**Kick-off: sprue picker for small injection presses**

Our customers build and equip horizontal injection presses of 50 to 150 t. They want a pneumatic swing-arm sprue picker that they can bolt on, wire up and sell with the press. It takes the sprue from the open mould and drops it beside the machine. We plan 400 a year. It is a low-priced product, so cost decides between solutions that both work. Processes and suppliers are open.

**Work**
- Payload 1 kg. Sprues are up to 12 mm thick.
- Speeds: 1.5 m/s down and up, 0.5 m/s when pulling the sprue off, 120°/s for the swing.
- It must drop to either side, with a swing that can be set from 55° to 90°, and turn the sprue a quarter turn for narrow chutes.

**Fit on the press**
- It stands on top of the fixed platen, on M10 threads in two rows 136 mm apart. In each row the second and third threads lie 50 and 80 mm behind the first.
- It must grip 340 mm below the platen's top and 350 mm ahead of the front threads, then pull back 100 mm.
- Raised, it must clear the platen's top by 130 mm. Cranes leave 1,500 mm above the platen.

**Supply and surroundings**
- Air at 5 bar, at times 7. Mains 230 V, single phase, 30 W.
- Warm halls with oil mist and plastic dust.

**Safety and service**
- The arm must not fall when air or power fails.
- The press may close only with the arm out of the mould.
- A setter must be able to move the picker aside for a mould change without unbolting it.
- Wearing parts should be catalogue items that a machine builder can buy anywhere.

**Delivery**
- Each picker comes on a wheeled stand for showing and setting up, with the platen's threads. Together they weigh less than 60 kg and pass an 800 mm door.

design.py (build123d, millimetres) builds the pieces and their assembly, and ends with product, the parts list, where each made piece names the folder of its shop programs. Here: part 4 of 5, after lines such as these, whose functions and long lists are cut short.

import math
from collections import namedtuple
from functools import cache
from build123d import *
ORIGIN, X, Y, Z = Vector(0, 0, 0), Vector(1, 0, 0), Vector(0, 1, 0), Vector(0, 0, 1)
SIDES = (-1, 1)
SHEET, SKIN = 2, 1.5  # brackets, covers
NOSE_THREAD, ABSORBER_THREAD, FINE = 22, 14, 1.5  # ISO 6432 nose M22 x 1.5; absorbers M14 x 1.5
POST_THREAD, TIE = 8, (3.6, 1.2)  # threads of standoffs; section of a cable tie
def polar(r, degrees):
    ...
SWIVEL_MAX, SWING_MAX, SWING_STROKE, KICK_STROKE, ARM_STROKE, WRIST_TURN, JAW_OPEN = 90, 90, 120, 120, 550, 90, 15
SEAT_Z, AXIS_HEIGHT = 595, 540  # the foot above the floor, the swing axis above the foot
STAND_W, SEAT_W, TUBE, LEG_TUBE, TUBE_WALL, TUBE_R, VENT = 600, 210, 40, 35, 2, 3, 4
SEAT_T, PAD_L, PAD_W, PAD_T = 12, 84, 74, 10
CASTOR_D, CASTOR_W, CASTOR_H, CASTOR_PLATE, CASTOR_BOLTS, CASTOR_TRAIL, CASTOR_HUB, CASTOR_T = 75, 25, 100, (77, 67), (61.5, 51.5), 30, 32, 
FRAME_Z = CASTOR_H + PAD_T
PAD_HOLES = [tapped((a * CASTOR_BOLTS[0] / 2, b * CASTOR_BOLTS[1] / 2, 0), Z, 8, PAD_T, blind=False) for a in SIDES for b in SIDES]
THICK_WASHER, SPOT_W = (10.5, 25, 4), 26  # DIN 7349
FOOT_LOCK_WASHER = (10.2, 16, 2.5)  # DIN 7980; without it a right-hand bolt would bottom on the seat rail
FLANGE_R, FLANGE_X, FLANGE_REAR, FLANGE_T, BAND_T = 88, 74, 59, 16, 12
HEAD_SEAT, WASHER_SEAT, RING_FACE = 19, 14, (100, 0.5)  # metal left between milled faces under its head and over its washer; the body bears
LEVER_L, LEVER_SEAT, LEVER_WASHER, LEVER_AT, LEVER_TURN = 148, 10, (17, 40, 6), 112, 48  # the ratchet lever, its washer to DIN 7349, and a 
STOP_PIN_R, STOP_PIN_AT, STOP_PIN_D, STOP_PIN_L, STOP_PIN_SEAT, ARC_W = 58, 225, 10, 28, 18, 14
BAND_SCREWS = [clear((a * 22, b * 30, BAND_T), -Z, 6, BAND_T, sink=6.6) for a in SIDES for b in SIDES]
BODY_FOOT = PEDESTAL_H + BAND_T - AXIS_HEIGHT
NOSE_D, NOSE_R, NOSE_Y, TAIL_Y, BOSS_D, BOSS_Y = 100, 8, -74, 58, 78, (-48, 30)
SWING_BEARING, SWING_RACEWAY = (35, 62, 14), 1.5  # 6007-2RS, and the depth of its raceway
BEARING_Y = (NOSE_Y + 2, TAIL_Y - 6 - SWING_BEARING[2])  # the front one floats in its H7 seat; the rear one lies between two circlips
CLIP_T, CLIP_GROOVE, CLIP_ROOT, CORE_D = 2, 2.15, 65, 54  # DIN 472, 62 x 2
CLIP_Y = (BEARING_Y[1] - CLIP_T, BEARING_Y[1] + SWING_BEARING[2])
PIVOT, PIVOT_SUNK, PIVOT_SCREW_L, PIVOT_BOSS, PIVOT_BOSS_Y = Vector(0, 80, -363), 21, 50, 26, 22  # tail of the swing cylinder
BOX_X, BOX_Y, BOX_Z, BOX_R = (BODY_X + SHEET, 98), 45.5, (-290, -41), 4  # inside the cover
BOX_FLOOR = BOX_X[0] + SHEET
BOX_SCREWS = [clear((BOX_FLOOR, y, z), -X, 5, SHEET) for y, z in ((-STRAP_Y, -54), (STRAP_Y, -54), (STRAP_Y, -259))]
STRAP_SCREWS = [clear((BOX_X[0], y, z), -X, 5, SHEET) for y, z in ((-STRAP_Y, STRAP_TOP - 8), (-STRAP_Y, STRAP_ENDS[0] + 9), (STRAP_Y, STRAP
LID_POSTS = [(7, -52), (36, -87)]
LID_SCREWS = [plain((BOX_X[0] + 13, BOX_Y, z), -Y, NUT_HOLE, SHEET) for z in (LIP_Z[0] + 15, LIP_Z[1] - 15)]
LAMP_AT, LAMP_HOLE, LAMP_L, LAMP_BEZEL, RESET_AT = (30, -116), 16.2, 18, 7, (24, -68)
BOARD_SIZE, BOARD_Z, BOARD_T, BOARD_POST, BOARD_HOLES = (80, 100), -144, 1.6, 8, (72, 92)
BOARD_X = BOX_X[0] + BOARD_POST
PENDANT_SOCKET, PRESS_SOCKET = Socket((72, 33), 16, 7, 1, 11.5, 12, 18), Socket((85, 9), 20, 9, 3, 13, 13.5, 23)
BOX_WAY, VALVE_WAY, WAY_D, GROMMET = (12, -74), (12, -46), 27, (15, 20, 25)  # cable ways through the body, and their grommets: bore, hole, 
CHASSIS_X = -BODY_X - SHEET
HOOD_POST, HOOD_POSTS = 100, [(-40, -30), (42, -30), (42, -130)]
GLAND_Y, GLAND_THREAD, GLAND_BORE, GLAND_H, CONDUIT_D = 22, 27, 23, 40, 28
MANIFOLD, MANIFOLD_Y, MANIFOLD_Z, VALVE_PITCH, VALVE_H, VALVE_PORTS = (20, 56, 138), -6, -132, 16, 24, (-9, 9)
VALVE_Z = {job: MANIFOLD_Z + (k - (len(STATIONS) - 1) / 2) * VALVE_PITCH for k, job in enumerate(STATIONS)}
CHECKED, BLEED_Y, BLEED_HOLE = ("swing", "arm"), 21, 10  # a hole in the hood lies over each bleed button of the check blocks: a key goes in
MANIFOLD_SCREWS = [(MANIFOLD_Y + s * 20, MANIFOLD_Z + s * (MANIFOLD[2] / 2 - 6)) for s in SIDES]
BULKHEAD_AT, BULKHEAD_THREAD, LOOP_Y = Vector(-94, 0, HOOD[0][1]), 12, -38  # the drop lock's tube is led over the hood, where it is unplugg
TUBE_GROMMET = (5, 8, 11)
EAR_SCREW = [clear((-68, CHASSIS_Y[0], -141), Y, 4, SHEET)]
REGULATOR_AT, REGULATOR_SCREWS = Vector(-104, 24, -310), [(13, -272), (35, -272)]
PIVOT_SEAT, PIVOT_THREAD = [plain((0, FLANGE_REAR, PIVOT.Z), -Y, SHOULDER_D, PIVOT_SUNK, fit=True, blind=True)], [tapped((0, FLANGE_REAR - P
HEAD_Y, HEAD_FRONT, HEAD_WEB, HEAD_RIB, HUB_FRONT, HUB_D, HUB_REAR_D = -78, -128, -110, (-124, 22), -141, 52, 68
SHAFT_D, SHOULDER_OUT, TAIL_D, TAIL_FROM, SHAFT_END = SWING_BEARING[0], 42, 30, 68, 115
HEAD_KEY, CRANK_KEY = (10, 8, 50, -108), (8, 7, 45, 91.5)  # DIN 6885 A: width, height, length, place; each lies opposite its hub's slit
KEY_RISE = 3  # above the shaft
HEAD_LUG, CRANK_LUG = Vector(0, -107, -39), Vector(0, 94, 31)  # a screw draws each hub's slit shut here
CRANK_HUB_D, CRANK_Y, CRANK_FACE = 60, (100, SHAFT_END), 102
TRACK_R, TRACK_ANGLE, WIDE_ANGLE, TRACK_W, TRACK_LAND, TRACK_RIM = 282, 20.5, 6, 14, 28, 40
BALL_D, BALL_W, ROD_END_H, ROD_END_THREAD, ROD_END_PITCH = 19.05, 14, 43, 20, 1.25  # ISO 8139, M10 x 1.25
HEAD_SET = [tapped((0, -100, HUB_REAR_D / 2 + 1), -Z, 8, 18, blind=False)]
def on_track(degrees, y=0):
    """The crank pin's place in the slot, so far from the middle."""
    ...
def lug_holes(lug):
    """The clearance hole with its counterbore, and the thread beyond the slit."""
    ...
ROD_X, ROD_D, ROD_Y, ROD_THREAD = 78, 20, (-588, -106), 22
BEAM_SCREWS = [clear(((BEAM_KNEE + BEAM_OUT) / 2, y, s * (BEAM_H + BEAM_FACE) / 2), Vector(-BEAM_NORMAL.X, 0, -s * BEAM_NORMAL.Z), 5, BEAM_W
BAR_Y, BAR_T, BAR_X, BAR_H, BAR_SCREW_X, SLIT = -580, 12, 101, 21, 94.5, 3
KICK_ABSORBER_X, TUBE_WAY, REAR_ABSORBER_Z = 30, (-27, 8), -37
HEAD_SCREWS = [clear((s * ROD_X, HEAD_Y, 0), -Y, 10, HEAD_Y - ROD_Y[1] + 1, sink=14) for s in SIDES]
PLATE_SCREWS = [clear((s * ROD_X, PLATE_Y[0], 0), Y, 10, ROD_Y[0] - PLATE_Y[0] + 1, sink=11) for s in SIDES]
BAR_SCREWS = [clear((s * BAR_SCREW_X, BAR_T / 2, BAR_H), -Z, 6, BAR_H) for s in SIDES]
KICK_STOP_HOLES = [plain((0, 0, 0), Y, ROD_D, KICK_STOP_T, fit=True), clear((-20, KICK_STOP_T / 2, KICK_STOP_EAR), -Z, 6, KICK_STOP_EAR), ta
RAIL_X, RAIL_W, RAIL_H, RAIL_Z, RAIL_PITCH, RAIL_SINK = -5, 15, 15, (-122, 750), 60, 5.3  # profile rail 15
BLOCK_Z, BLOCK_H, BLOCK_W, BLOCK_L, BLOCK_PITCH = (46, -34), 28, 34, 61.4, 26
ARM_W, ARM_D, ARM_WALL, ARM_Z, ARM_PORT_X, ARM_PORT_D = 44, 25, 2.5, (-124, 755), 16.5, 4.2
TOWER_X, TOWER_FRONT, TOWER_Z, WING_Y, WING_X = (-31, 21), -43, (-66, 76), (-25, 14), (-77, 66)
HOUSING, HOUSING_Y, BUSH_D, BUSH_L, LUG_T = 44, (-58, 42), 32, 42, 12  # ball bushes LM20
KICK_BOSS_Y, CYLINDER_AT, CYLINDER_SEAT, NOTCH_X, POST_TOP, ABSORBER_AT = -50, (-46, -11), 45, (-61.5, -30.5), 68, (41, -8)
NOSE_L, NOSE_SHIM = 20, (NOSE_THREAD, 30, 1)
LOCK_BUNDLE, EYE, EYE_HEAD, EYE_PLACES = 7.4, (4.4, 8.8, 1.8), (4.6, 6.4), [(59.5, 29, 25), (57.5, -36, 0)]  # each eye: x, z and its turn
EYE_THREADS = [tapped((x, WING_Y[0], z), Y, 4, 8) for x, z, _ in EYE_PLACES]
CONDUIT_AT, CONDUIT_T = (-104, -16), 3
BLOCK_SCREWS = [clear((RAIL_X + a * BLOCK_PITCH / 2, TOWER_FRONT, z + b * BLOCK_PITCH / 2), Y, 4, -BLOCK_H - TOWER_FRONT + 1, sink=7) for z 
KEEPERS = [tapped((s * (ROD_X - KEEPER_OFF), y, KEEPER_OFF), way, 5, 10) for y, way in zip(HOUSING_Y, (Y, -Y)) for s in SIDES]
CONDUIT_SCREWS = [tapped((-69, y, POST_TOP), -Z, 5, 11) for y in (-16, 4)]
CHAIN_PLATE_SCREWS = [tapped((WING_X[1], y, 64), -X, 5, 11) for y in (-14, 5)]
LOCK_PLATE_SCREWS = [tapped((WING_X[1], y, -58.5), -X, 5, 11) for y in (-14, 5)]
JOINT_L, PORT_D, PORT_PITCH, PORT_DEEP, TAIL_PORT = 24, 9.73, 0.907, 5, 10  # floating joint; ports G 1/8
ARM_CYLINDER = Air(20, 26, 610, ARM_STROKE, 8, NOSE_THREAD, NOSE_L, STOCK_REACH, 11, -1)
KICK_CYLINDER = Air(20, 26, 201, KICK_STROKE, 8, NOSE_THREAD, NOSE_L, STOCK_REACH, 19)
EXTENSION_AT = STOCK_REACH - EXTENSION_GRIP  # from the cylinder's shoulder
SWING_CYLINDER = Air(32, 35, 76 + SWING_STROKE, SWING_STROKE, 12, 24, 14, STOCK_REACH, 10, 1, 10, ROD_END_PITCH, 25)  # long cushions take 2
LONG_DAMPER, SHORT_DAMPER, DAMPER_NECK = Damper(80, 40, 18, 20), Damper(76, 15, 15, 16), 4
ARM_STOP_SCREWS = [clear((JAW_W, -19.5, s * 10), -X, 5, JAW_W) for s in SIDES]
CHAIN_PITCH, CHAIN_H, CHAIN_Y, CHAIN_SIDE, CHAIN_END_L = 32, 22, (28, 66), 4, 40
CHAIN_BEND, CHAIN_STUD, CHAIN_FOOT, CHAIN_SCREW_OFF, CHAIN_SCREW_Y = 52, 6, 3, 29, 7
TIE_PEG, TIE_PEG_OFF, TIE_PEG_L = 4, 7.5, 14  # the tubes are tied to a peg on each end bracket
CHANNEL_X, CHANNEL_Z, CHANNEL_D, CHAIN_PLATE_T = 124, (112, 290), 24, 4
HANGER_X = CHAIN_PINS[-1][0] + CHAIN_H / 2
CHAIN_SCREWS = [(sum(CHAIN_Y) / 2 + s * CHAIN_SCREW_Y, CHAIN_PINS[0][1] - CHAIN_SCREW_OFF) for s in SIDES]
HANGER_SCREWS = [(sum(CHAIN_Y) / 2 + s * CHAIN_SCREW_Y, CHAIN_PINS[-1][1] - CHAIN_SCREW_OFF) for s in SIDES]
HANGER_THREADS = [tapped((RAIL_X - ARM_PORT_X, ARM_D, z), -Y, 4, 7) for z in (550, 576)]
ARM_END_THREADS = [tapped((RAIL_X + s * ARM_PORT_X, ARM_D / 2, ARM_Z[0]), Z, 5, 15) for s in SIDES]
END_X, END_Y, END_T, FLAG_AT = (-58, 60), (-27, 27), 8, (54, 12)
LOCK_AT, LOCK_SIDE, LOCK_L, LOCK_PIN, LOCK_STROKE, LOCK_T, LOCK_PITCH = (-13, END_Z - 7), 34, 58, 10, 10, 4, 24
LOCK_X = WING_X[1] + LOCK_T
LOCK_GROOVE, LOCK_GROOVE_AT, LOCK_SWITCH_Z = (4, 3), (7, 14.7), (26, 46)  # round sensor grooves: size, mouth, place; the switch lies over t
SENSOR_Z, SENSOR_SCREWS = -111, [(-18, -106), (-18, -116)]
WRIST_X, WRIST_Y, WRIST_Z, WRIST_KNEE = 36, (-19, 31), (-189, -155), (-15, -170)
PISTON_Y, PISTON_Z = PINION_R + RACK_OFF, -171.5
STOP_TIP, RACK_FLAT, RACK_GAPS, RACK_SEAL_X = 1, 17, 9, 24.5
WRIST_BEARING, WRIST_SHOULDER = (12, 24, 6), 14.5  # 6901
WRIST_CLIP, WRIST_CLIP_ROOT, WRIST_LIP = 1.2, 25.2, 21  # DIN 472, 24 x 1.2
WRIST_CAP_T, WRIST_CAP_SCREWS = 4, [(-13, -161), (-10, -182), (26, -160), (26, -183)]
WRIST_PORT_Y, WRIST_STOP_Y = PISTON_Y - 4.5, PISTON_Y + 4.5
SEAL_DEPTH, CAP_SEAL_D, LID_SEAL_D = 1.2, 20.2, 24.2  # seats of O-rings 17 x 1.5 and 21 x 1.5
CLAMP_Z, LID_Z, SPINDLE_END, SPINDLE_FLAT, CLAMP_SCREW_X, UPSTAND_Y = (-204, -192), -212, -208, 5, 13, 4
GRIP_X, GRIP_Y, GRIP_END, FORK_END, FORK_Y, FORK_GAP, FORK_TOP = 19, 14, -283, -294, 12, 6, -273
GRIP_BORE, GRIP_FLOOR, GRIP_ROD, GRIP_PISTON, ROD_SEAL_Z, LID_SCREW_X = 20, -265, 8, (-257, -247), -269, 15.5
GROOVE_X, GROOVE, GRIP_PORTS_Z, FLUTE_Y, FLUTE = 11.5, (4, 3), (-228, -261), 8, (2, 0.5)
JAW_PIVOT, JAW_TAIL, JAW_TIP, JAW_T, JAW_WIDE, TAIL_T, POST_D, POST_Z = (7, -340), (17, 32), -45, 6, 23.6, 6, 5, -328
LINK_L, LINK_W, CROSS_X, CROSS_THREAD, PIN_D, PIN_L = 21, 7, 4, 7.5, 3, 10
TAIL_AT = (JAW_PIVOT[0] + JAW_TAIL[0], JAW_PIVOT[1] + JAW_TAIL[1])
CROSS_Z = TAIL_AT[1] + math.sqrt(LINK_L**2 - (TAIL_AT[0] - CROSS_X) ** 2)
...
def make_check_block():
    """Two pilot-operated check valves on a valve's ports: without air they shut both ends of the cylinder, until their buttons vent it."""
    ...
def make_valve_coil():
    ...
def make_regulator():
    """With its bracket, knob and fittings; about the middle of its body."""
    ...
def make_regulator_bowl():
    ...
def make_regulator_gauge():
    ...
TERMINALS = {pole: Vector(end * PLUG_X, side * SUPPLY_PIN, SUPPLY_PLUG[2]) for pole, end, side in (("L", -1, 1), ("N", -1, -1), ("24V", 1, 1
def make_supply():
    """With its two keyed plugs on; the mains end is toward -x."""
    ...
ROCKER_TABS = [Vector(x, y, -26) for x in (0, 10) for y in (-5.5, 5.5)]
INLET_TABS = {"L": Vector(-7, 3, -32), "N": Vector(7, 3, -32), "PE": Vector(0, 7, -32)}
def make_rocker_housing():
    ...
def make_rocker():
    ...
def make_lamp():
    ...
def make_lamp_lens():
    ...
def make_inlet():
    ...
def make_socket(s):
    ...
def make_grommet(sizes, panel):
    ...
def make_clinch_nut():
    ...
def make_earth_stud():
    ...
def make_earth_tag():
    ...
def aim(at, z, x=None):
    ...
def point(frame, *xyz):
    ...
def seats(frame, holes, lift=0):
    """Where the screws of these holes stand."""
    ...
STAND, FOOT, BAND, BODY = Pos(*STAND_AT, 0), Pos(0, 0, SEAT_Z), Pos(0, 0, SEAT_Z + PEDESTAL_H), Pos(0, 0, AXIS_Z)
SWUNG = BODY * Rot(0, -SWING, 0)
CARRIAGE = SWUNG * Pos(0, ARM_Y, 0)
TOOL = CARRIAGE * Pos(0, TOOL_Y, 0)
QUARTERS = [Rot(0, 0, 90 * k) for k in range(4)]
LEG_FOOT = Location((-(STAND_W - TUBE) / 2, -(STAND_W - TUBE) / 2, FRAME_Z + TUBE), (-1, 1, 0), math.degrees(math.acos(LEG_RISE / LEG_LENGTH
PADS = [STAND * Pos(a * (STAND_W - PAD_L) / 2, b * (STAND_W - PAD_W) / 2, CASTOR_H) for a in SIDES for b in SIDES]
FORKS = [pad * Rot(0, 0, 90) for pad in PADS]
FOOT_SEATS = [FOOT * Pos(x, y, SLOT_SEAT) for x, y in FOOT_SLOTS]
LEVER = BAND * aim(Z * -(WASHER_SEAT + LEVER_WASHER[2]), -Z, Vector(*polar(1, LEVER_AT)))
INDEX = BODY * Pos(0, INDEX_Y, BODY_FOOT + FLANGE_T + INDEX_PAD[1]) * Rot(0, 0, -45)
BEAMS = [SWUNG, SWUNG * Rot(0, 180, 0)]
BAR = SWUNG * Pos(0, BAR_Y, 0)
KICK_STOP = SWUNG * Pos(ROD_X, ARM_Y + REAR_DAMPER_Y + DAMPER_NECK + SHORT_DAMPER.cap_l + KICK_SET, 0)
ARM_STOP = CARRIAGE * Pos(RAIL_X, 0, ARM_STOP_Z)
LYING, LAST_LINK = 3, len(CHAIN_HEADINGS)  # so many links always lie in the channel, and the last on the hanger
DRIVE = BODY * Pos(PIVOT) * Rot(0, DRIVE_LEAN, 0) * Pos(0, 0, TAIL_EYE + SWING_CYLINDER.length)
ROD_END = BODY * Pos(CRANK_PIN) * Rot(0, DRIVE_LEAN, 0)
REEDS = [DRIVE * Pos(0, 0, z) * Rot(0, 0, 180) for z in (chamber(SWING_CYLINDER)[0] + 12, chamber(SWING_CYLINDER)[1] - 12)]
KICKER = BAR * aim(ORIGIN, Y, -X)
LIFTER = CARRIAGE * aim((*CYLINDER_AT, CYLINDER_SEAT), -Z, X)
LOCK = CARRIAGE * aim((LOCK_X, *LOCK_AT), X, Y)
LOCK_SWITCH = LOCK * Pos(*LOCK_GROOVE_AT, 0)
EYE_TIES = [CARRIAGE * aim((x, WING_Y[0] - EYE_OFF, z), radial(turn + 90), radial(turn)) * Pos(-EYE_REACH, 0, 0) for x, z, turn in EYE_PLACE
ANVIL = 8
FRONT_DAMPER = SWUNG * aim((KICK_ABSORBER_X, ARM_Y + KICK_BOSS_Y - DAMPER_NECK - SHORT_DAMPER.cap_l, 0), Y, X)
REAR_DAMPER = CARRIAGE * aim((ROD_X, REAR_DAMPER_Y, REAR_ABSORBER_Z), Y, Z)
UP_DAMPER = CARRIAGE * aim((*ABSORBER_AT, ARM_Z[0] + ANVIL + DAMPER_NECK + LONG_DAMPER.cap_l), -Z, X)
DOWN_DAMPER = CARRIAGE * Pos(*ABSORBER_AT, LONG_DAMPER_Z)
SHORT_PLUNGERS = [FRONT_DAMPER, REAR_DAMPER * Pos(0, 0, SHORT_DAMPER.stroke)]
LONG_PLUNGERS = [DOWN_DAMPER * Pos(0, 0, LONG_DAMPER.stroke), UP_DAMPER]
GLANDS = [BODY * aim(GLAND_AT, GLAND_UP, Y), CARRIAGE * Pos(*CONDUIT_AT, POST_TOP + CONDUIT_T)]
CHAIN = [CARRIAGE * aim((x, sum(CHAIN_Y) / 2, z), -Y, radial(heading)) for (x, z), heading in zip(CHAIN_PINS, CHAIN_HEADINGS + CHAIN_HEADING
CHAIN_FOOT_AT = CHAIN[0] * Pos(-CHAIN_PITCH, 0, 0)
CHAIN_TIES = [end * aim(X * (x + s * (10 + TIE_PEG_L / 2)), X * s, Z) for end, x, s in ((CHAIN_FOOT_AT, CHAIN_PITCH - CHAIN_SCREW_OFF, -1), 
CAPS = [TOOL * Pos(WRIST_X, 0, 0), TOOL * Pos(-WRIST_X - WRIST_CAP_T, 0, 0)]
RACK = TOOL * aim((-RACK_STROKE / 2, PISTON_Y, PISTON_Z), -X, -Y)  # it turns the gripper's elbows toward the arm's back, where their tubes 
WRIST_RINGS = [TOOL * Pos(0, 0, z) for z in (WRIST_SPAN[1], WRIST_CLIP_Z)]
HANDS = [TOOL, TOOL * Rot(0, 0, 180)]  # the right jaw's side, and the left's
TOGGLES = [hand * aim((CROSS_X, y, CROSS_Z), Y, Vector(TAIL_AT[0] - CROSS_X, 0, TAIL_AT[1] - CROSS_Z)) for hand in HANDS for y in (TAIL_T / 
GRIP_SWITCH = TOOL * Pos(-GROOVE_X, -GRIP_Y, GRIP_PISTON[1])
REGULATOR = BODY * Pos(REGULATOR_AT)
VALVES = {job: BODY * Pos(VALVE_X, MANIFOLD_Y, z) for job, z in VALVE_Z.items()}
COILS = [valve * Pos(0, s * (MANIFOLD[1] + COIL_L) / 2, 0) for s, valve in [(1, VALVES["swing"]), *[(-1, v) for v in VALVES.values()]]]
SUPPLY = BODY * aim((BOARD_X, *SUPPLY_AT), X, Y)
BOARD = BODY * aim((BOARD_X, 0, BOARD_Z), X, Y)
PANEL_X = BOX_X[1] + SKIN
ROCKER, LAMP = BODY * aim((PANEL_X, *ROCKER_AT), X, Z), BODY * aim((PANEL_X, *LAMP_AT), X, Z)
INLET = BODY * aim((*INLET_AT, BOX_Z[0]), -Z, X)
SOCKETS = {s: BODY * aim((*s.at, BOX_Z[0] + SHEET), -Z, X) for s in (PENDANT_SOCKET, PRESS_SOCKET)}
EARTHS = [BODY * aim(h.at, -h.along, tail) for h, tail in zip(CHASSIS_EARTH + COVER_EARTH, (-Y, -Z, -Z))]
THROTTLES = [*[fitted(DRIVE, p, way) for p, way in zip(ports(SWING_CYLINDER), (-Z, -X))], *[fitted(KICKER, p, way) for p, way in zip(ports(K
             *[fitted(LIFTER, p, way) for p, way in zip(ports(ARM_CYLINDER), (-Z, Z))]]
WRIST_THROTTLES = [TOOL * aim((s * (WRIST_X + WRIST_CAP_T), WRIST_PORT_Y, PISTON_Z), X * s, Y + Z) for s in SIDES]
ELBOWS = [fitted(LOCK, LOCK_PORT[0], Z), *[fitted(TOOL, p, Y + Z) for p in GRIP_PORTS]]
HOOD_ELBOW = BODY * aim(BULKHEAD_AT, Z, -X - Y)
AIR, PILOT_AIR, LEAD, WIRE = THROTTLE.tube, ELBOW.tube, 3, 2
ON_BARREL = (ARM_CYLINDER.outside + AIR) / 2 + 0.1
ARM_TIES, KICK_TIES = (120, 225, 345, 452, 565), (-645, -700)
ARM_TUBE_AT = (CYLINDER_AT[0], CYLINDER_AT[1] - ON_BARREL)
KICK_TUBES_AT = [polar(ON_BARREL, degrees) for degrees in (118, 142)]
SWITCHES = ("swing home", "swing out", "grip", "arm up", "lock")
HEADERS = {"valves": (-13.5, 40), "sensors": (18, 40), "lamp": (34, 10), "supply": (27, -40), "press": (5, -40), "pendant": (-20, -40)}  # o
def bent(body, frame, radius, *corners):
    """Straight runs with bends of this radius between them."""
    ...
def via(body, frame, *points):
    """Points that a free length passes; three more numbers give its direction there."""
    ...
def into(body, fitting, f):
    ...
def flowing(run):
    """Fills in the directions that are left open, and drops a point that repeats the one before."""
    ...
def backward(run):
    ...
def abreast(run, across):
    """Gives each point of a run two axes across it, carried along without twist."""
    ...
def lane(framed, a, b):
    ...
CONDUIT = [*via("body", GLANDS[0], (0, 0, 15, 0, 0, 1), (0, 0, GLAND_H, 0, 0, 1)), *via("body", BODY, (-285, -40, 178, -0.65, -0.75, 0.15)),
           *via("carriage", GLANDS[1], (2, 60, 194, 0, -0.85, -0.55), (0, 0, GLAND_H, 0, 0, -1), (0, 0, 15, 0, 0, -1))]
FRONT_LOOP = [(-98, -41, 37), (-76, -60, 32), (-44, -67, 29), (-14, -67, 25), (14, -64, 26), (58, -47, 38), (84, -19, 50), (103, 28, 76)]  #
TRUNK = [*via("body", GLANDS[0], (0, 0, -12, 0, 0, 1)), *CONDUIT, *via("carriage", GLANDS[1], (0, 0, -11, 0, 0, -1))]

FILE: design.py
ONWARD = [*via("carriage", CARRIAGE, *FRONT_LOOP, (CHANNEL_X - 16, sum(CHAIN_Y) / 2, CHANNEL_Z[0] - 4, 0, 0, 1)), *via("carriage", CHAIN_FOOT_AT, (0, 0, 0, 1, 0, 0)),
          *[p for k, link in enumerate(CHAIN[:-1], 1) for p in via(f"link {k}" if k < LAST_LINK else "arm", link, (CHAIN_PITCH / 2, 0, 0, 1, 0, 0))], *via("arm", CHAIN[-1], (CHAIN_END_L, 0, 0, 1, 0, 0)),
          *bent("arm", CARRIAGE, 25, (2, 47, 560), (RAIL_X, 47, 520), (RAIL_X, 15, 478), (RAIL_X, 15, -66), (RAIL_X, 42, -100))]
FRAMED = abreast(TRUNK + ONWARD, Y)
TRUNK_LANES, BUNDLE_LANES = FRAMED[:len(TRUNK)], FRAMED[len(TRUNK):]
BUNDLE_OFF = -5.3  # in the conduit, beside the larger tubes
BRANCH, BRANCH_OFF = 5, -7.1  # the drop lock's tube and the two leads beside it pass so many ties of the loop, at its back
LOCK_LANES = abreast([*lane(BUNDLE_LANES[:BRANCH], BRANCH_OFF, 0), *via("carriage", CARRIAGE, (33, -48, 34, 0.65, 0.75, 0.2)), *via("carriage", EYE_TIES[0], (0, 0, 0, 0, 0, -1)), *via("carriage", CARRIAGE, (50, -32, 0, 0, 0, -1)),
                      *via("carriage", EYE_TIES[1], (0, 0, 0, 0, 0, -1)), *via("carriage", CARRIAGE, (64, -38, -56, 1, 0, -0.2), (84, -20, -68, 0.2, 0.7, -0.7))], BUNDLE_LANES[0][3])
KICK_RUN = [(-56, -39, 25, 0.8, -0.2, -0.5), (-45, -42, 6, 0, 0, -1), (-45, -42, -8, 0, 0, -1)]
KICK_LOOP, KICK_LOOP_R = (-40, -71, -58), 24  # the kick cylinder's tubes hang in a free loop about this point, which pays out the kick's stroke
KICK_PAIR = AIR + 0.2
PAIR_TIES = [CARRIAGE * aim(p[:3], p[3:], Vector(p[3:]).cross(X).cross(Vector(p[3:]))) for p in KICK_RUN]


def from_valve(job, port, riser):
    y, z, x = MANIFOLD_Y + VALVE_PORTS[port], VALVE_Z[job], VALVE_X - VALVE_H
    return bent("body", BODY, 18, (x - 3, y, z), (riser, y, z), (riser, y, -60))


def to_hand(start, a, b, *end):
    return [*start, *lane(TRUNK_LANES, a, b + BUNDLE_OFF), *lane(BUNDLE_LANES, a, b), *end]


def to_lock(start, in_conduit, a, b, *end):
    return [*start, *lane(TRUNK_LANES, *in_conduit), *lane(LOCK_LANES, a, b), *end]


def in_way(header, k, count):
    """A lead's place in the cable ways."""
    return polar(5.7 if header == "valves" else 2.6, 360 * k / count - 135)


def to_board(header, k, count):
    """The last run of a lead, from the cable way to its plug."""
    y, z = HEADERS[header][0] + (k - (count - 1) / 2) * 4, BOARD_Z + HEADERS[header][1]
    a, b = in_way(header, k, count)
    return bent("body", BODY, 10, (36, BOX_WAY[0] + a, BOX_WAY[1] + b), (88 + b, BOX_WAY[0] + a, BOX_WAY[1] + b), (88 + b, y, z), (BOARD_X + BOARD_T, y, z))


def through_way(a, b):
    return via("body", BODY, (-66, VALVE_WAY[0] + a, VALVE_WAY[1] + b, 1, 0, 0), (-42, VALVE_WAY[0] + a, VALVE_WAY[1] + b, 1, 0, 0))


def sensor_lead(switch):
    """From the board to the roof's gland."""
    place = "sensors", SWITCHES.index(switch), len(SWITCHES)
    return backward(flowing([*via("body", BODY, (-112, 20, -20, 0.5, 0, -0.87)), *through_way(*in_way(*place)), *to_board(*place)]))


def kick_tube(port, a, b, *end):
    x = KICK_PAIR * port
    way_x, loop = TUBE_WAY[0] - KICK_PAIR / 2 + x, CARRIAGE * Pos(KICK_LOOP)
    return [*from_valve("kick", port, -139.5), *lane(TRUNK_LANES, a, b), *via("carriage", CARRIAGE, (-80, -29.5, 31 + x)),
            *[p for tie in PAIR_TIES for p in via("carriage", tie, (x, 0, 0, 0, 0, 1))],
            *via("carriage", loop, (x, KICK_LOOP_R, 0, 0, 0, -1), (x, 0, -KICK_LOOP_R, 0, -1, 0)), *via("frame", loop, (x, -KICK_LOOP_R, 0, 0, 0, 1)),
            *via("frame", BAR, (way_x, 31, -12, 0, 0, 1), (way_x, BAR_T, TUBE_WAY[1], 0, -1, 0), (way_x, -6, TUBE_WAY[1], 0, -1, 0)),
            *via("frame", SWUNG, *[(KICK_TUBES_AT[1 - port][0], y, KICK_TUBES_AT[1 - port][1], 0, -1, 0) for y in KICK_TIES]), *end]

def swing_tube(port, *end):
    y, x = MANIFOLD_Y + VALVE_PORTS[port], VALVE_X - VALVE_H
    return [*bent("body", BODY, 18, (x - 3, y, VALVE_Z["swing"]), (-133, y, VALVE_Z["swing"]), (-133, y, -187), (-112, y + 8, -210)), *end]


def coil_lead(k, coil):
    x, y, z = point(BODY.inverse() * coil, 1 - VALVE_H, 0, 0)
    (a, b), riser = in_way("valves", k, len(COILS)), -134 + 3.2 * k
    return [*bent("body", BODY, 9, (x, y, z), (riser, y, z), (riser, y, -66)), *via("body", BODY, (-98, (y + VALVE_WAY[0]) / 2, -48 + b)), *through_way(a, b), *to_board("valves", k, len(COILS))]


def reed_lead(k, *start):
    return [*start, *via("body", BODY, (-8 + 8 * k, 53, -272, 0, -1, 0.1), (4 + 4 * k, 24, -240, 0, -0.2, 1), (12, 12 + 4 * k, -110, 0, 0, 1)), *to_board("sensors", k, len(SWITCHES))]


def wired(*corners):
    return bent("body", BODY, 3 * WIRE, *corners)


def mains_wire(pole, k):
    """From the inlet up the cover's front wall to the switch, and from the switch down into the supply's plug; the cover comes off 100 before either is taut."""
    inlet, plug = point(INLET, INLET_TABS[pole] + Z), point(SUPPLY, TERMINALS[pole] - Z)
    live, switched = point(ROCKER, ROCKER_TABS[k] + Z), point(ROCKER, ROCKER_TABS[k + 2] + Z)
    x, over, deep, edge, turn = 73 + 5 * k, 90 + 4 * k, 11 - 3 * k, 3 - BOX_Y, inlet.Z + 21
    return [wired(inlet, Vector(inlet.X, inlet.Y, turn), Vector(inlet.X, edge, turn + 3), Vector(x, edge, turn + 45), Vector(x, edge, live.Z - 26 - 3 * k), live - Z * (14 + 3 * k), live),
            wired(switched, switched - X * deep, Vector(switched.X - deep, edge + 4 * k, switched.Z - 2), Vector(over, edge + 4 * k, switched.Z - 30), Vector(over, plug.Y, switched.Z - 90), Vector(over, plug.Y, plug.Z), plug)]


def supply_wire(pole, dy, x):
    plug, header = point(SUPPLY, TERMINALS[pole] - Z), point(BOARD, HEADERS["supply"][0] + dy, HEADERS["supply"][1], BOARD_T)
    return wired(plug, Vector(x, plug.Y, plug.Z), Vector(x, header.Y, header.Z), header)


def lamp_wire(dy):
    """With a loop that lets the cover come off 100."""
    lamp, header = point(LAMP, dy, 0, -LAMP_L), point(BOARD, HEADERS["lamp"][0] + dy, HEADERS["lamp"][1], BOARD_T)
    x, y, z = 85, 14 - dy, -174 - dy
    return wired(lamp, lamp - X * 7, Vector(lamp.X - 7, y, lamp.Z), (x, y, -136), (x, y, z), (x, header.Y, z), Vector(x, header.Y, header.Z), header)


def socket_cable(socket, header, y, z, x):
    """Over the supply's low-voltage end."""
    start, end = point(SOCKETS[socket], 0, 0, -socket.back), point(BOARD, *HEADERS[header], BOARD_T)
    return bent("body", BODY, 12, start, start + Z * 10, (94.5, y, -242), (94.5, y, z), Vector(x, end.Y, end.Z), end)


def harness():
    black, blue, red = "black plastic", "#1560d0 plastic", "#e8202a plastic"
    manifold = CHASSIS_X - MANIFOLD[0] / 2
    earth, bond, cover_earth = (point(tag, 14, 0, 2) for tag in EARTHS)
    earth_tab, lock_port = point(INLET, INLET_TABS["PE"] + Z), point(VALVES["lock"], -VALVE_H - 3, VALVE_PORTS[0], 0)
    runs = [
        (CONDUIT_D, black, CONDUIT),
        (8, blue, bent("body", BODY, 24, point(REGULATOR, 0, 22, 0), point(REGULATOR, 0, 58, 0), (-72, 82, -258), (manifold - 4, 30, -248), (manifold, MANIFOLD_Y, -240), (manifold, MANIFOLD_Y, MANIFOLD_Z - MANIFOLD[2] / 2 - 2))),
        (AIR, blue, swing_tube(0, *via("body", BODY, (-84, 48, -232), (-50, 100, -262), (10, 112, -262)), *into("swing cylinder", THROTTLES[0], THROTTLE))),
        (AIR, black, swing_tube(1, *via("body", BODY, (-100, 66, -245), (-84, 108, -315)), *into("swing cylinder", THROTTLES[1], THROTTLE))),
        (AIR, black, kick_tube(0, -3.1, 2, *via("frame", SWUNG, (-20, -728, 14), (-2, -744, 26, 1, 0, 0.2), (16, -724, 18), (9, -685, 17), (2, -652, 25)), *into("frame", THROTTLES[2], THROTTLE))),
        (AIR, blue, kick_tube(1, -3.1, 8, *into("frame", THROTTLES[3], THROTTLE))),
        (AIR, blue, [*from_valve("arm", 0, -133), *lane(TRUNK_LANES, 3.1, 2), *via("carriage", CARRIAGE, (-96, 8, 36), (-82, 38, 52), (-74, 42, 92), (-58, 28, 116)), *into("carriage", THROTTLES[4], THROTTLE)]),
        (AIR, black, [*from_valve("arm", 1, -133), *lane(TRUNK_LANES, 3.1, 8), *via("carriage", CARRIAGE, (-82, -29.5, 44), (-58, -42, 58), *[(*ARM_TUBE_AT, z, 0, 0, 1) for z in ARM_TIES]), *into("carriage", THROTTLES[5], THROTTLE)]),
        (PILOT_AIR, blue, [*bent("body", BODY, 12, lock_port, lock_port - X * 22, (-124, -37, -168), (-122, -37, -70), (-118, -29, -28), point(BODY, LOOP_AT - GLAND_UP * 16), point(BODY, LOOP_AT + GLAND_UP * 4)),
                           *via("body", BODY, (-141, -36, 42), (-128, -29, 54)), *into("body", HOOD_ELBOW, BULKHEAD)]),
        (PILOT_AIR, black, to_lock([*via("body", HOOD_ELBOW, (0, 0, -2, 0, 0, -1), (0, 0, -BULKHEAD.thread_l - 2, 0, 0, -1)), *via("body", BODY, (-108, 7, -5))], (-8.5, -2.8), -1.6, 0,
                                   *via("carriage", CARRIAGE, (98, 3, -78, 1, 0.3, -0.3), (122, -3, -97, 0, -0.6, -1)), *into("carriage", ELBOWS[0], ELBOW))),
        (PILOT_AIR, black, to_hand(from_valve("wrist", 0, -145), -2.1, 2.1, *via("arm", CARRIAGE, (-24, 58, -124), (-48, 42, -140)), *into("arm", WRIST_THROTTLES[0], WRIST_THROTTLE))),
        (PILOT_AIR, red, to_hand(from_valve("wrist", 1, -145), -2.1, -2.1, *via("arm", CARRIAGE, (18, 68, -116), (46, 50, -136)), *into("arm", WRIST_THROTTLES[1], WRIST_THROTTLE))),
        (PILOT_AIR, blue, to_hand(from_valve("grip", 0, -150), 2.1, 2.1, *via("arm", TOOL, (18, 68, -136)), *via("wrist", TOOL, (-37, 35, -195)), *into("wrist", ELBOWS[1], ELBOW))),
        (PILOT_AIR, red, to_hand(from_valve("grip", 1, -150), 2.1, -2.1, *via("arm", TOOL, (24, 82, -152)), *via("wrist", TOOL, (-30, 21, -239)), *into("wrist", ELBOWS[2], ELBOW))),
        (LEAD, black, to_hand(sensor_lead("grip"), 5.7, 0, *via("arm", TOOL, (-28, 68, -168)), *via("wrist", TOOL, (-44, -22, -208)), *via("wrist", GRIP_SWITCH, (0, -0.5, 11, 0, 0, -1)))),
        (LEAD, black, to_lock(sensor_lead("arm up"), (-5.5, -8.2), 1.55, -1.55, *via("carriage", CARRIAGE, (LOCK_X + 8, FLAG_AT[1], SENSOR_Z + 9, 0, 0, -1)))),
        (LEAD, black, to_lock(sensor_lead("lock"), (-5.6, -5.2), 1.55, 1.55, *via("carriage", CARRIAGE, (83, -6, -108, 0, 0, -1)), *via("carriage", LOCK_SWITCH, (0, 0.5, LOCK_SWITCH_Z[0], 0, 0, 1)))),
        (LEAD, black, reed_lead(0, *via("swing cylinder", REEDS[0], (22, 0, 16, 0, 0, 1)), *via("body", BODY, (-1, 71, -270)))),
        (LEAD, black, reed_lead(1, *via("swing cylinder", REEDS[1], (22, 0, -8, 0, 0, -1)), *via("body", BODY, (16, 80, -248), (3, 70, -270)))),
        *[(LEAD, black, coil_lead(k, coil)) for k, coil in enumerate(COILS)],
        *[(WIRE, finish, run) for k, (pole, finish) in enumerate((("L", "#6b4226 plastic"), ("N", blue))) for run in mains_wire(pole, k)],
        (WIRE, "#9acd32 plastic", wired(earth_tab, earth_tab + Z * 26, (93, -20, -233), (93, -20, -256), earth - Y * 6.5, earth)),
        (WIRE, "#9acd32 plastic", wired(bond, bond - Z * 7, (74, 28, -98), (80, 42.5, -104), (77.5, 42.5, -140), (77.5, 42.5, -232), cover_earth - Z * 48, cover_earth)),  # the last lead to go taut when the cover comes off
        *[(WIRE, finish, supply_wire(pole, dy, x)) for pole, finish, dy, x in (("24V", red, -2.5, 89), ("0V", black, 2.5, 93))],
        *[(1.6, finish, lamp_wire(dy)) for finish, dy in ((red, -1.25), (black, 1.25))],
        *[(4, "grey plastic", socket_cable(socket, *way)) for socket, way in zip(SOCKETS, (("pendant", 20, -202, 94.5), ("press", 15, -214, 82)))],
    ]
    return [{"d": d, "finish": finish, "through": flowing(run)} for d, finish, run in runs]


TRUNK_TIES, LOOP_TIES, LOCK_TIES = ([aim(at, way, first) for _, at, way, first, _ in lanes] for lanes in (BUNDLE_LANES[:BRANCH], BUNDLE_LANES[BRANCH:len(FRONT_LOOP)], LOCK_LANES[-2:]))


if __name__ == "__main__":
    cap, button, thin_nut = make_cap_screw, make_button_screw, lambda d, flats: make_nut(d, flats, d / 2)
    stand_rail, seat_rail, stand_leg, castor_pad = make_stand_rail(), make_seat_rail(), make_stand_leg(), make_castor_pad()
    castor_plate, castor_fork, castor_wheel = make_castor_plate(), make_castor_fork(), make_castor_wheel()
    spacer, beam, guide_rod, bush, bush_spacer, rail_block = make_bearing_spacer(), make_beam(), make_guide_rod(), make_ball_bush(), make_bush_spacer(), make_rail_block()
    wrist_cap, jaw, jaw_post, side_plate, toggle_link, chain_link = make_wrist_cap(), make_jaw(), make_jaw_post(), make_side_plate(), make_toggle_link(), make_chain_link()
    swing_inner, swing_outer, swing_clip = make_inner_ring(*SWING_BEARING, SWING_RACEWAY), make_outer_ring(*SWING_BEARING, SWING_RACEWAY), make_circlip(CLIP_ROOT, CLIP_T, 5.5, 8.5)
    wrist_inner, wrist_outer = make_inner_ring(*WRIST_BEARING), make_outer_ring(*WRIST_BEARING)
    throttle, throttle_body, elbow, elbow_body = make_fitting_stud(THROTTLE), make_fitting_body(THROTTLE), make_fitting_stud(ELBOW), make_fitting_body(ELBOW)
    absorber, plunger, plunger_collar, plunger_cap = (make(SHORT_DAMPER) for make in (make_absorber, make_plunger, make_plunger_collar, make_plunger_cap))
    wrist_throttle, wrist_throttle_body = make_fitting_stud(WRIST_THROTTLE), make_fitting_body(WRIST_THROTTLE)
    gland, valve, hand_valve, check_block, coil, reed = make_gland(), make_valve(), make_valve(PILOT_AIR), make_check_block(), make_valve_coil(), make_reed_switch()
    hood_post, lid_post = make_standoff(6, 10, HOOD_POST, POST_THREAD), make_standoff(3, 5.5, BOX_X[1] - BOX_FLOOR)
    hood_x = CHASSIS_X - HOOD_POST - SKIN
    swing_rings = [BODY * aim(Y * y, Y) for y in BEARING_Y]
    lug_seats = [seats(SWUNG, lug_holes(lug))[0] for lug in (CRANK_LUG, HEAD_LUG)]
    cap_faces = [(s, s * (WRIST_X + WRIST_CAP_T)) for s in SIDES]

    assembly = Compound(children=[
        *[STAND * q * Pos(0, (TUBE - STAND_W) / 2, FRAME_Z + TUBE / 2) * stand_rail for q in QUARTERS],  # Stand rail
        *[STAND * q * LEG_FOOT * stand_leg for q in QUARTERS],  # Stand leg
        *[STAND * q * Pos(0, (TUBE - SEAT_W) / 2, SEAT_Z - SEAT_T - TUBE / 2) * seat_rail for q in QUARTERS],  # Seat rail
        STAND * Pos(0, 0, SEAT_Z - SEAT_T) * make_seat_plate(),  # Seat plate-1
        *[pad * castor_pad for pad in PADS],  # Castor pad
        *[pad * castor_plate for pad in PADS],  # Castor plate
        *[fork * castor_fork for fork in FORKS],  # Castor fork
        *[fork * Pos(CASTOR_AXLE) * castor_wheel for fork in FORKS],  # Castor wheel
        *[seat * button(8, 12) for pad in PADS for seat in seats(pad, PAD_HOLES, CASTOR_T)],  # Castor screw
        FOOT * make_pedestal(),  # Pedestal-1
        *[seat * make_ring(*THICK_WASHER) for seat in FOOT_SEATS],  # Foot washer
        *[seat * Pos(0, 0, THICK_WASHER[2]) * make_spring_washer(*FOOT_LOCK_WASHER) for seat in FOOT_SEATS],  # Foot lock washer
        *[seat * Pos(0, 0, THICK_WASHER[2] + FOOT_LOCK_WASHER[2]) * cap(10, 30) for seat in FOOT_SEATS],  # Foot bolt
        BAND * make_swivel_plate(),  # Swivel plate-1
        *[seat * cap(6, 20) for seat in seats(BAND, BAND_SCREWS)],  # Swivel plate screw

        BODY * make_body(),  # Body-1
        BAND * make_swivel_stud(),  # Swivel stud-1
        BAND * aim(Z * -WASHER_SEAT, -Z) * make_ring(*LEVER_WASHER),  # Lever washer-1
        LEVER * make_lever_insert(),  # Lever nut-1
        LEVER * make_lever(),  # Lever-1
        BODY * Pos(*polar(STOP_PIN_R, STOP_PIN_AT), BODY_FOOT + STOP_PIN_SEAT - STOP_PIN_L) * make_dowel(STOP_PIN_D, STOP_PIN_L),  # Stop pin-1
        INDEX * make_index_body(),  # Index plunger-1
        INDEX * make_index_pin(),  # Index pin-1
        *[BODY * aim(Y * y, Y) * swing_clip for y in CLIP_Y],  # Swing circlip
        *[ring * swing_outer for ring in swing_rings],  # Swing bearing outer
        *[ring * swing_inner for ring in swing_rings],  # Swing bearing inner
        *[SWUNG * aim(Y * y, Y) * spacer for y in (HEAD_Y, CLIP_Y[1])],  # Bearing spacer
        BODY * aim(PIVOT_THREAD[0].at, Y) * make_shoulder_screw(PIVOT_SCREW_L),  # Pivot screw-1
        BODY * aim((0, FLANGE_REAR, PIVOT.Z), Y) * make_pivot_spacer(),  # Pivot spacer-1

        BODY * make_front_strap(),  # Front strap-1
        BODY * make_rear_strap(),  # Rear strap-1
        *[seat * cap(5, 10) for seat in seats(BODY, STRAP_SCREWS[:2])],  # Strap screw
        seats(BODY, STRAP_SCREWS)[2] * button(5, 10),  # Rear strap screw-1
        BODY * make_box_chassis(),  # Box chassis-1
        *[seat * button(5, 12) for seat in seats(BODY, BOX_SCREWS)],  # Box screw
        *[BODY * aim((BOX_X[0], *p), X) * make_ring(3, CLINCH_HOLE, BOARD_POST) for p in BOARD_POSTS + SUPPLY_POSTS],  # Board standoff
        BOARD * make_control_board(),  # Control board-1
        *[BODY * aim((BOARD_X + BOARD_T, *p), X) * button(3, 6) for p in BOARD_POSTS + SUPPLY_POSTS],  # Board screw
        SUPPLY * make_supply(),  # Power supply-1
        *[BODY * aim((BOX_FLOOR, *p), X) * lid_post for p in LID_POSTS],  # Cover post
        *[BODY * aim((x, *p), X * s) * button(3, 6) for x, s in ((BOX_X[0], -1), (PANEL_X, 1)) for p in LID_POSTS],  # Post screw
        INLET * make_inlet(),  # Mains inlet-1
        SOCKETS[PENDANT_SOCKET] * make_socket(PENDANT_SOCKET),  # Pendant socket-1
        SOCKETS[PENDANT_SOCKET] * Pos(0, 0, SHEET) * make_nut(PENDANT_SOCKET.d, PENDANT_SOCKET.flats, 2),  # Socket nut-1
        SOCKETS[PRESS_SOCKET] * make_socket(PRESS_SOCKET),  # Press socket-1
        SOCKETS[PRESS_SOCKET] * Pos(0, 0, SHEET) * make_nut(PRESS_SOCKET.d, PRESS_SOCKET.flats, 2),  # Press socket nut-1
        *[place * make_earth_tag() for place in EARTHS],  # Earth tag
        *[place * Pos(0, 0, -t) * make_earth_stud() for place, t in zip(EARTHS, (SHEET, SHEET, SKIN))],  # Earth stud
        *[place * Pos(0, 0, TAG_T) * make_spring_washer(*LOCK_WASHER) for place in EARTHS],  # Earth washer
        *[place * Pos(0, 0, TAG_T + LOCK_WASHER[2]) * make_nut(4, 7, 3.2) for place in EARTHS],  # Earth nut
        *[BODY * aim(h.at - Y * SHEET, -Y) * make_clinch_nut() for h in LID_SCREWS],  # Clinch nut
        *[BODY * aim(at, way) * make_grommet(GROMMET, SHEET) for at, way in (((BOX_FLOOR, *BOX_WAY), X), ((CHASSIS_X, *VALVE_WAY), -X))],  # Grommet
        BODY * make_box_cover(),  # Box cover-1
        *[seat * button(4, 6) for seat in seats(BODY, LID_SCREWS, SKIN)],  # Cover screw
        ROCKER * make_rocker_housing(),  # Mains switch-1
        ROCKER * make_rocker(),  # Rocker-1
        LAMP * make_lamp(),  # Alarm lamp-1
        LAMP * make_lamp_lens(),  # Lamp lens-1
        LAMP * Pos(0, 0, -SKIN - 2.5) * make_nut(16, 19, 2.5),  # Lamp nut-1

        BODY * make_valve_chassis(),  # Valve chassis-1
        BODY * make_valve_roof(),  # Valve roof-1
        BODY * make_manifold(),  # Manifold-1
        VALVES["lock"] * make_valve(PILOT_AIR, 1),  # Lock valve-1
        VALVES["air"] * valve,  # Dump valve-1
        *[VALVES[job] * valve for job in CHECKED],  # Valve
        *[VALVES[job] * check_block for job in CHECKED],  # Check block
        VALVES["kick"] * make_valve(AIR),  # Kick valve-1
        *[VALVES[job] * hand_valve for job in ("grip", "wrist")],  # Hand valve
        *[place * coil for place in COILS],  # Valve coil
        *[BODY * aim((VALVE_X, *p), -X) * cap(4, 30) for p in MANIFOLD_SCREWS],  # Manifold screw
        *[BODY * aim((CHASSIS_X, *p), -X) * hood_post for p in HOOD_POSTS],  # Hood post
        BODY * make_valve_hood(),  # Valve hood-1
        *[BODY * aim((hood_x, *p), -X) * button(6, 8) for p in HOOD_POSTS],  # Hood screw
        seats(BODY, EAR_SCREW)[0] * button(4, 8),  # Ear screw-1
        BODY * aim(EAR_SCREW[0].at + Y * SHEET, Y) * make_nut(4, 7, 3.2),  # Ear nut-1
        HOOD_ELBOW * make_fitting_stud(BULKHEAD),  # Bulkhead-1
        HOOD_ELBOW * make_fitting_body(BULKHEAD),  # Bulkhead body-1
        HOOD_ELBOW * aim(Z * -SKIN, -Z) * make_nut(BULKHEAD_THREAD, 14, 4),  # Bulkhead nut-1
        BODY * aim(LOOP_AT, GLAND_UP) * make_grommet(TUBE_GROMMET, SKIN),  # Tube grommet-1
        *[place * gland for place in GLANDS],  # Conduit gland
        *[place * Pos(0, 0, -t - 5) * make_nut(GLAND_THREAD, 32, 5) for place, t in zip(GLANDS, (SKIN, CONDUIT_T))],  # Gland nut
        REGULATOR * make_regulator(),  # Filter regulator-1
        REGULATOR * make_regulator_bowl(),  # Filter bowl-1
        REGULATOR * make_regulator_gauge(),  # Pressure gauge-1
        *[BODY * aim((CHASSIS_X, *p), -X) * button(5, 10) for p in REGULATOR_SCREWS],  # Regulator screw

        DRIVE * make_cylinder(SWING_CYLINDER, eye=True),  # Swing cylinder-1
        DRIVE * Pos(0, 0, SWING_STROKE) * make_piston_rod(SWING_CYLINDER),  # Swing rod-1
        *[place * reed for place in REEDS],  # Swing switch
        *[place * throttle for place in THROTTLES],  # Throttle
        *[place * throttle_body for place in THROTTLES],  # Throttle body
        ROD_END * make_rod_end(),  # Rod end-1
        ROD_END * make_rod_end_ball(),  # Rod end ball-1
        ROD_END * Pos(0, 0, -ROD_END_H - 5) * thin_nut(10, 16),  # Rod end nut-1
        SWUNG * aim(on_track(TRACK_ANGLE, CRANK_FACE), -Y) * make_crank_bush(),  # Crank bush-1
        SWUNG * aim(on_track(TRACK_ANGLE, CRANK_Y[1]), Y) * make_ring(*THICK_WASHER),  # Crank washer-1
        SWUNG * aim(on_track(TRACK_ANGLE, CRANK_Y[1] + THICK_WASHER[2]), Y) * cap(10, 60),  # Crank bolt-1
        SWUNG * aim(on_track(TRACK_ANGLE, PIVOT.Y - BALL_W / 2), -Y) * make_nut(10, 16, 8.4, 3),  # Crank nut-1
        SWUNG * make_swing_shaft(),  # Swing shaft-1

        SWUNG * aim(Y * TAIL_Y, Y) * make_shaft_nut(),  # Shaft nut-1
        SWUNG * Pos(0, CRANK_KEY[3], -TAIL_D / 2 - KEY_RISE) * make_key(*CRANK_KEY[:3]),  # Crank key-1
        SWUNG * make_swing_crank(),  # Swing crank-1
        SWUNG * Pos(0, HEAD_KEY[3], SHAFT_D / 2 + KEY_RISE - HEAD_KEY[1]) * make_key(*HEAD_KEY[:3]),  # Head key-1
        SWUNG * make_swing_head(),  # Swing head-1
        SWUNG * Pos(0, HEAD_SET[0].at.Y, SHAFT_D / 2 + KEY_RISE + 20) * cap(8, 20),  # Head screw-1
        *[seat * cap(8, 30) for seat in lug_seats],  # Hub screw

        *[SWUNG * aim((s * ROD_X, ROD_Y[0], 0), Y) * guide_rod for s in SIDES],  # Guide rod
        *[seat * cap(10, 30) for seat in seats(SWUNG, HEAD_SCREWS)],  # Rear rod screw
        SWUNG * make_end_plate(),  # End plate-1
        *[seat * cap(10, 25) for seat in seats(SWUNG, PLATE_SCREWS)],  # Front rod screw
        *[place * beam for place in BEAMS],  # Beam
        *[seat * button(5, 12) for place in BEAMS for seat in seats(place, BEAM_SCREWS)],  # Beam screw
        KICK_STOP * make_kick_stop(),  # Kick stop-1
        seats(KICK_STOP, KICK_STOP_HOLES[1:2])[0] * cap(6, 20),  # Kick stop screw-1
        BAR * make_cylinder_bar(),  # Cylinder bar-1
        *[seat * cap(6, 40) for seat in seats(BAR, BAR_SCREWS)],  # Bar screw
        KICKER * make_cylinder(KICK_CYLINDER),  # Kick cylinder-1
        KICKER * make_piston_rod(KICK_CYLINDER),  # Kick rod-1
        KICKER * Pos(0, 0, EXTENSION_AT) * make_kick_extension(),  # Kick extension-1
        BAR * aim(Y * BAR_T, Y, Z) * make_nut(NOSE_THREAD, 27, 7),  # Nose nut-1
        CARRIAGE * aim(Y * KICK_BOSS_Y, -Y) * thin_nut(8, 13),  # Rod nut-1
        CARRIAGE * Pos(*CYLINDER_AT, ARM_Z[0] + JOINT_L) * thin_nut(8, 13),  # Rod nut-2
        *[SWUNG * aim(Y * y, -Y, X) * make_cable_tie((0, 0, KICK_CYLINDER.outside), *[(*p, AIR) for p in KICK_TUBES_AT[::-1]]) for y in KICK_TIES],  # Kick tie
        *[place * absorber for place in (FRONT_DAMPER, REAR_DAMPER)],  # Absorber
        *[place * plunger for place in SHORT_PLUNGERS],  # Plunger
        *[place * plunger_collar for place in SHORT_PLUNGERS],  # Plunger collar
        *[place * plunger_cap for place in SHORT_PLUNGERS],  # Plunger cap
        *[place * make_absorber(LONG_DAMPER) for place in (DOWN_DAMPER, UP_DAMPER)],  # Long absorber
        *[place * make_plunger(LONG_DAMPER) for place in LONG_PLUNGERS],  # Long plunger
        *[place * make_plunger_collar(LONG_DAMPER) for place in LONG_PLUNGERS],  # Long plunger collar
        *[place * make_plunger_cap(LONG_DAMPER) for place in LONG_PLUNGERS],  # Long plunger cap
        BAR * aim((KICK_ABSORBER_X, BAR_T, 0), Y, Z) * thin_nut(ABSORBER_THREAD, 21),  # Absorber nut-1
        CARRIAGE * aim((ROD_X, WING_Y[1], REAR_ABSORBER_Z), -Y, X) * thin_nut(ABSORBER_THREAD, 21),  # Absorber nut-2
        *[CARRIAGE * aim((*ABSORBER_AT, z), Z * s, Y) * thin_nut(ABSORBER_THREAD, 21) for z, s in zip(TOWER_Z, SIDES)],  # Absorber nut

        CARRIAGE * make_carriage(),  # Carriage-1
        *[CARRIAGE * aim((s * ROD_X, y, 0), way) * bush for y, way in zip(HOUSING_Y, (Y, -Y)) for s in SIDES],  # Ball bush
        *[CARRIAGE * aim((s * ROD_X, HOUSING_Y[0] + BUSH_L, 0), Y) * bush_spacer for s in SIDES],  # Bush spacer
        *[seat * make_ring(5.3, 15, 1) for seat in seats(CARRIAGE, KEEPERS)],  # Keeper washer
        *[seat * button(5, 10) for seat in seats(CARRIAGE, KEEPERS, 1)],  # Keeper screw
        *[CARRIAGE * Pos(RAIL_X, 0, z) * Rot(0, turn, 0) * rail_block for z, turn in zip(BLOCK_Z, (0, 180))],  # Rail block
        *[seat * cap(4, 12) for seat in seats(CARRIAGE, BLOCK_SCREWS)],  # Block screw
        LIFTER * make_ring(*NOSE_SHIM),  # Nose shim-1
        LIFTER * make_cylinder(ARM_CYLINDER),  # Arm cylinder-1
        LIFTER * make_piston_rod(ARM_CYLINDER),  # Arm rod-1
        LIFTER * Pos(0, 0, EXTENSION_AT) * make_arm_extension(),  # Arm extension-1
        *[CARRIAGE * aim((*CYLINDER_AT, z), Z, -X) * make_cable_tie((0, 0, ARM_CYLINDER.outside), (0, ON_BARREL, AIR)) for z in ARM_TIES],  # Arm tie
        *[place * make_cable_tie((5.7, 0, LEAD), (0, 0, 10), (BRANCH_OFF, 0, LOCK_BUNDLE)) for place in TRUNK_TIES],  # Trunk tie
        *[place * make_cable_tie((5.7, 0, LEAD), (0, 0, 10)) for place in LOOP_TIES],  # Loop tie
        *[place * make_cable_tie((0, 0, LOCK_BUNDLE)) for place in LOCK_TIES],  # Lock tie
        *[place * make_cable_tie((KICK_PAIR, 0, AIR), (0, 0, AIR)) for place in PAIR_TIES],  # Pair tie
        *[place * make_cable_tie((0, -TIE_PEG_OFF, TIE_PEG), (0, 0, 14.4)) for place in CHAIN_TIES],  # Chain tie
        *[place * make_eye_tie() for place in EYE_TIES],  # Eye tie
        *[seat * button(4, 8) for seat in seats(CARRIAGE, EYE_THREADS, EYE[2])],  # Eye screw
        CARRIAGE * make_conduit_bracket(),  # Conduit bracket-1
        *[seat * cap(5, 12) for seat in seats(CARRIAGE, CONDUIT_SCREWS, CONDUIT_T) + seats(CARRIAGE, CHAIN_PLATE_SCREWS, CHAIN_PLATE_T) + seats(CARRIAGE, LOCK_PLATE_SCREWS, LOCK_T)],  # Bracket screw
        CARRIAGE * make_lock_bracket(),  # Lock bracket-1
        LOCK * make_lock_cylinder(),  # Drop lock-1
        LOCK * make_lock_pin(),  # Lock pin-1
        LOCK * make_lock_knob(),  # Lock knob-1
        LOCK_SWITCH * make_lock_switch(),  # Lock switch-1
        *[seat * button(4, 12) for seat in seats(LOCK, LOCK_THREADS[::3], LOCK_T)],  # Lock screw
        CARRIAGE * make_proximity_switch(),  # Arm-up switch-1
        CARRIAGE * make_proximity_head(),  # Switch head-1
        *[seat * cap(3, 12) for seat in seats(CARRIAGE, SENSOR_THREADS, 8)],  # Switch screw
        *[place * elbow for place in ELBOWS],  # Elbow
        *[place * elbow_body for place in ELBOWS],  # Elbow body
        CARRIAGE * make_chain_plate(),  # Chain plate-1
        CARRIAGE * make_chain_channel(),  # Chain channel-1
        CHAIN_FOOT_AT * make_chain_end(False),  # Chain foot-1
        *[place * chain_link for place in CHAIN[:-1]],  # Chain link
        CHAIN[-1] * make_chain_end(True),  # Chain head-1
        *[CARRIAGE * aim((x - SHEET - CHAIN_FOOT, *p), -X) * button(4, 10) for x, ps in ((CHANNEL_X, CHAIN_SCREWS), (HANGER_X + SHEET, HANGER_SCREWS)) for p in ps],  # Chain screw
        *[CARRIAGE * aim((x, *p), X) * make_nut(4, 7, 3.2) for x, ps in ((CHANNEL_X, CHAIN_SCREWS), (HANGER_X + SHEET, HANGER_SCREWS)) for p in ps],  # Chain nut

        CARRIAGE * make_arm_profile(),  # Arm profile-1
        CARRIAGE * Pos(RAIL_X, 0, 0) * make_rail(),  # Rail-1
        *[seat * cap(4, 16) for seat in seats(CARRIAGE * Pos(RAIL_X, 0, 0), RAIL_SCREWS)],  # Rail screw
        CARRIAGE * make_chain_hanger(),  # Chain hanger-1
        *[seat * button(4, 8) for seat in seats(CARRIAGE, HANGER_THREADS, SHEET)],  # Hanger screw
        ARM_STOP * make_arm_stop(),  # Arm stop-1
        ARM_STOP * make_stop_jaw(),  # Stop jaw-1
        *[seat * cap(5, 30) for seat in seats(ARM_STOP, ARM_STOP_SCREWS)],  # Stop screw
        CARRIAGE * make_arm_end_plate(),  # Arm end plate-1
        *[seat * cap(5, 20) for seat in seats(CARRIAGE, ARM_END_THREADS, END_T)],  # Arm end screw
        CARRIAGE * Pos(*CYLINDER_AT, ARM_Z[0]) * make_floating_joint(),  # Floating joint-1
        CARRIAGE * Pos(*ABSORBER_AT, ARM_Z[0]) * cap(ANVIL, END_T),  # Anvil screw-1
        CARRIAGE * Pos(*FLAG_AT, ARM_Z[0]) * make_standoff(6, 10, 18, END_T),  # Flag-1

        TOOL * make_wrist_housing(),  # Wrist housing-1
        *[seat * cap(6, 20) for seat in seats(TOOL, CHEEK_THREADS, END_T)],  # Wrist screw
        *[place * wrist_outer for place in WRIST_RINGS],  # Wrist bearing outer
        *[place * wrist_inner for place in WRIST_RINGS],  # Wrist bearing inner
        TOOL * Pos(0, 0, WRIST_CLIP_Z - WRIST_CLIP) * make_circlip(WRIST_CLIP_ROOT, WRIST_CLIP, 2.5, 4.2),  # Wrist circlip-1
        RACK * make_rack_piston(),  # Rack piston-1
        *[RACK * Pos(0, 0, s * RACK_SEAL_X) * make_o_ring(12, 2) for s in SIDES],  # Rack seal
        *[TOOL * aim((s * (WRIST_X - SEAL_DEPTH / 2), PISTON_Y, PISTON_Z), X) * make_o_ring(17, 1.5) for s in SIDES],  # Cap seal
        *[place * wrist_cap for place in CAPS[::-1]],  # Wrist cap
        *[seat * button(3, 10) for seat in seats(TOOL, WRIST_END_THREADS, WRIST_CAP_T)],  # Wrist cap screw
        *[TOOL * aim((s * (WRIST_X - STOP_TIP + 12), WRIST_STOP_Y, PISTON_Z), X * s) * make_set_screw(4, 12) for s in SIDES],  # Wrist stop
        *[TOOL * aim((x, WRIST_STOP_Y, PISTON_Z), X * s, Z) * make_nut(4, 7, 4) for s, x in cap_faces],  # Wrist stop nut
        *[place * wrist_throttle for place in WRIST_THROTTLES],  # Wrist throttle
        *[place * wrist_throttle_body for place in WRIST_THROTTLES],  # Wrist throttle body
        TOOL * make_wrist_spindle(),  # Wrist spindle-1

        TOOL * make_gripper_lid(),  # Gripper lid-1
        TOOL * make_clamp_bar(),  # Clamp bar-1
        *[seat * cap(4, 20) for seat in seats(TOOL, CLAMP_SCREWS)],  # Clamp screw
        *[seat * cap(3, 12) for seat in seats(TOOL, LID_HOLES)],  # Lid screw
        TOOL * Pos(0, 0, LID_Z - SEAL_DEPTH / 2) * make_o_ring(21, 1.5),  # Lid seal-1
        TOOL * make_gripper_body(),  # Gripper body-1
        TOOL * Pos(0, 0, ROD_SEAL_Z) * make_o_ring(GRIP_ROD, 1.5),  # Rod seal-1
        GRIP_SWITCH * make_groove_switch(),  # Grip switch-1
        seats(TOOL, GRIP_SWITCH_THREAD, GROOVE[1] + 2)[0] * button(3, 8),  # Grip switch screw-1
        TOOL * make_gripper_piston(),  # Gripper piston-1
        TOOL * Pos(0, 0, GRIP_PISTON[0] + 3.5) * make_o_ring(16, 2),  # Piston seal-1
        TOOL * Pos(0, 0, GRIP_PISTON[1] - MAGNET[1]) * make_dowel(*MAGNET),  # Magnet-1
        TOOL * Pos(0, 0, CROSS_Z) * make_cross_head(),  # Cross head-1
        *[place * toggle_link for place in TOGGLES],  # Toggle link
        *[hand * aim((x, -PIN_L / 2, z), Y) * make_dowel(PIN_D, PIN_L) for hand in HANDS for x, z in ((CROSS_X, CROSS_Z), TAIL_AT)],  # Link pin
        *[hand * Pos(JAW_PIVOT[0], 0, JAW_PIVOT[1]) * jaw for hand in HANDS],  # Jaw
        *[TOOL * aim((x, -FORK_Y, z), Y) * jaw_post for x, z in SIDE_POSTS],  # Jaw post
        *[hand * side_plate for hand in HANDS],  # Side plate
        *[hand * aim((x, FORK_Y + SHEET, z), Y) * button(3, 6) for hand in HANDS for x, z in SIDE_SCREWS + SIDE_POSTS],  # Side screw
    ])

    def threads(holes):
        return [{"male": False, "d": h.d, "pitch": h.pitch, "from": h.at, "to": h.at + h.along * h.depth} for h in holes if h.pitch]

    def thread(male, d, pitch, z0, z1):
        return [{"male": male, "d": d, "pitch": pitch, "from": Z * z0, "to": Z * z1}]

    def made(name, material, finish, **more):
        return {name: {"folder": name.lower().replace(" ", "_"), "material": material, "finish": finish, **more}}

    def standard(finish, **sizes):
        return {name.replace("_", " "): {"bought": size, "finish": finish} for name, size in sizes.items()}

    def unit(sold_as, *parts):
        """Each part: name, material, finish, grams, and its threads if it has any."""
        return {name: {"bought": sold_as, "material": material, "finish": finish, "grams": grams, **({"threads": rest[0]} if rest else {})} for name, material, finish, grams, *rest in parts}
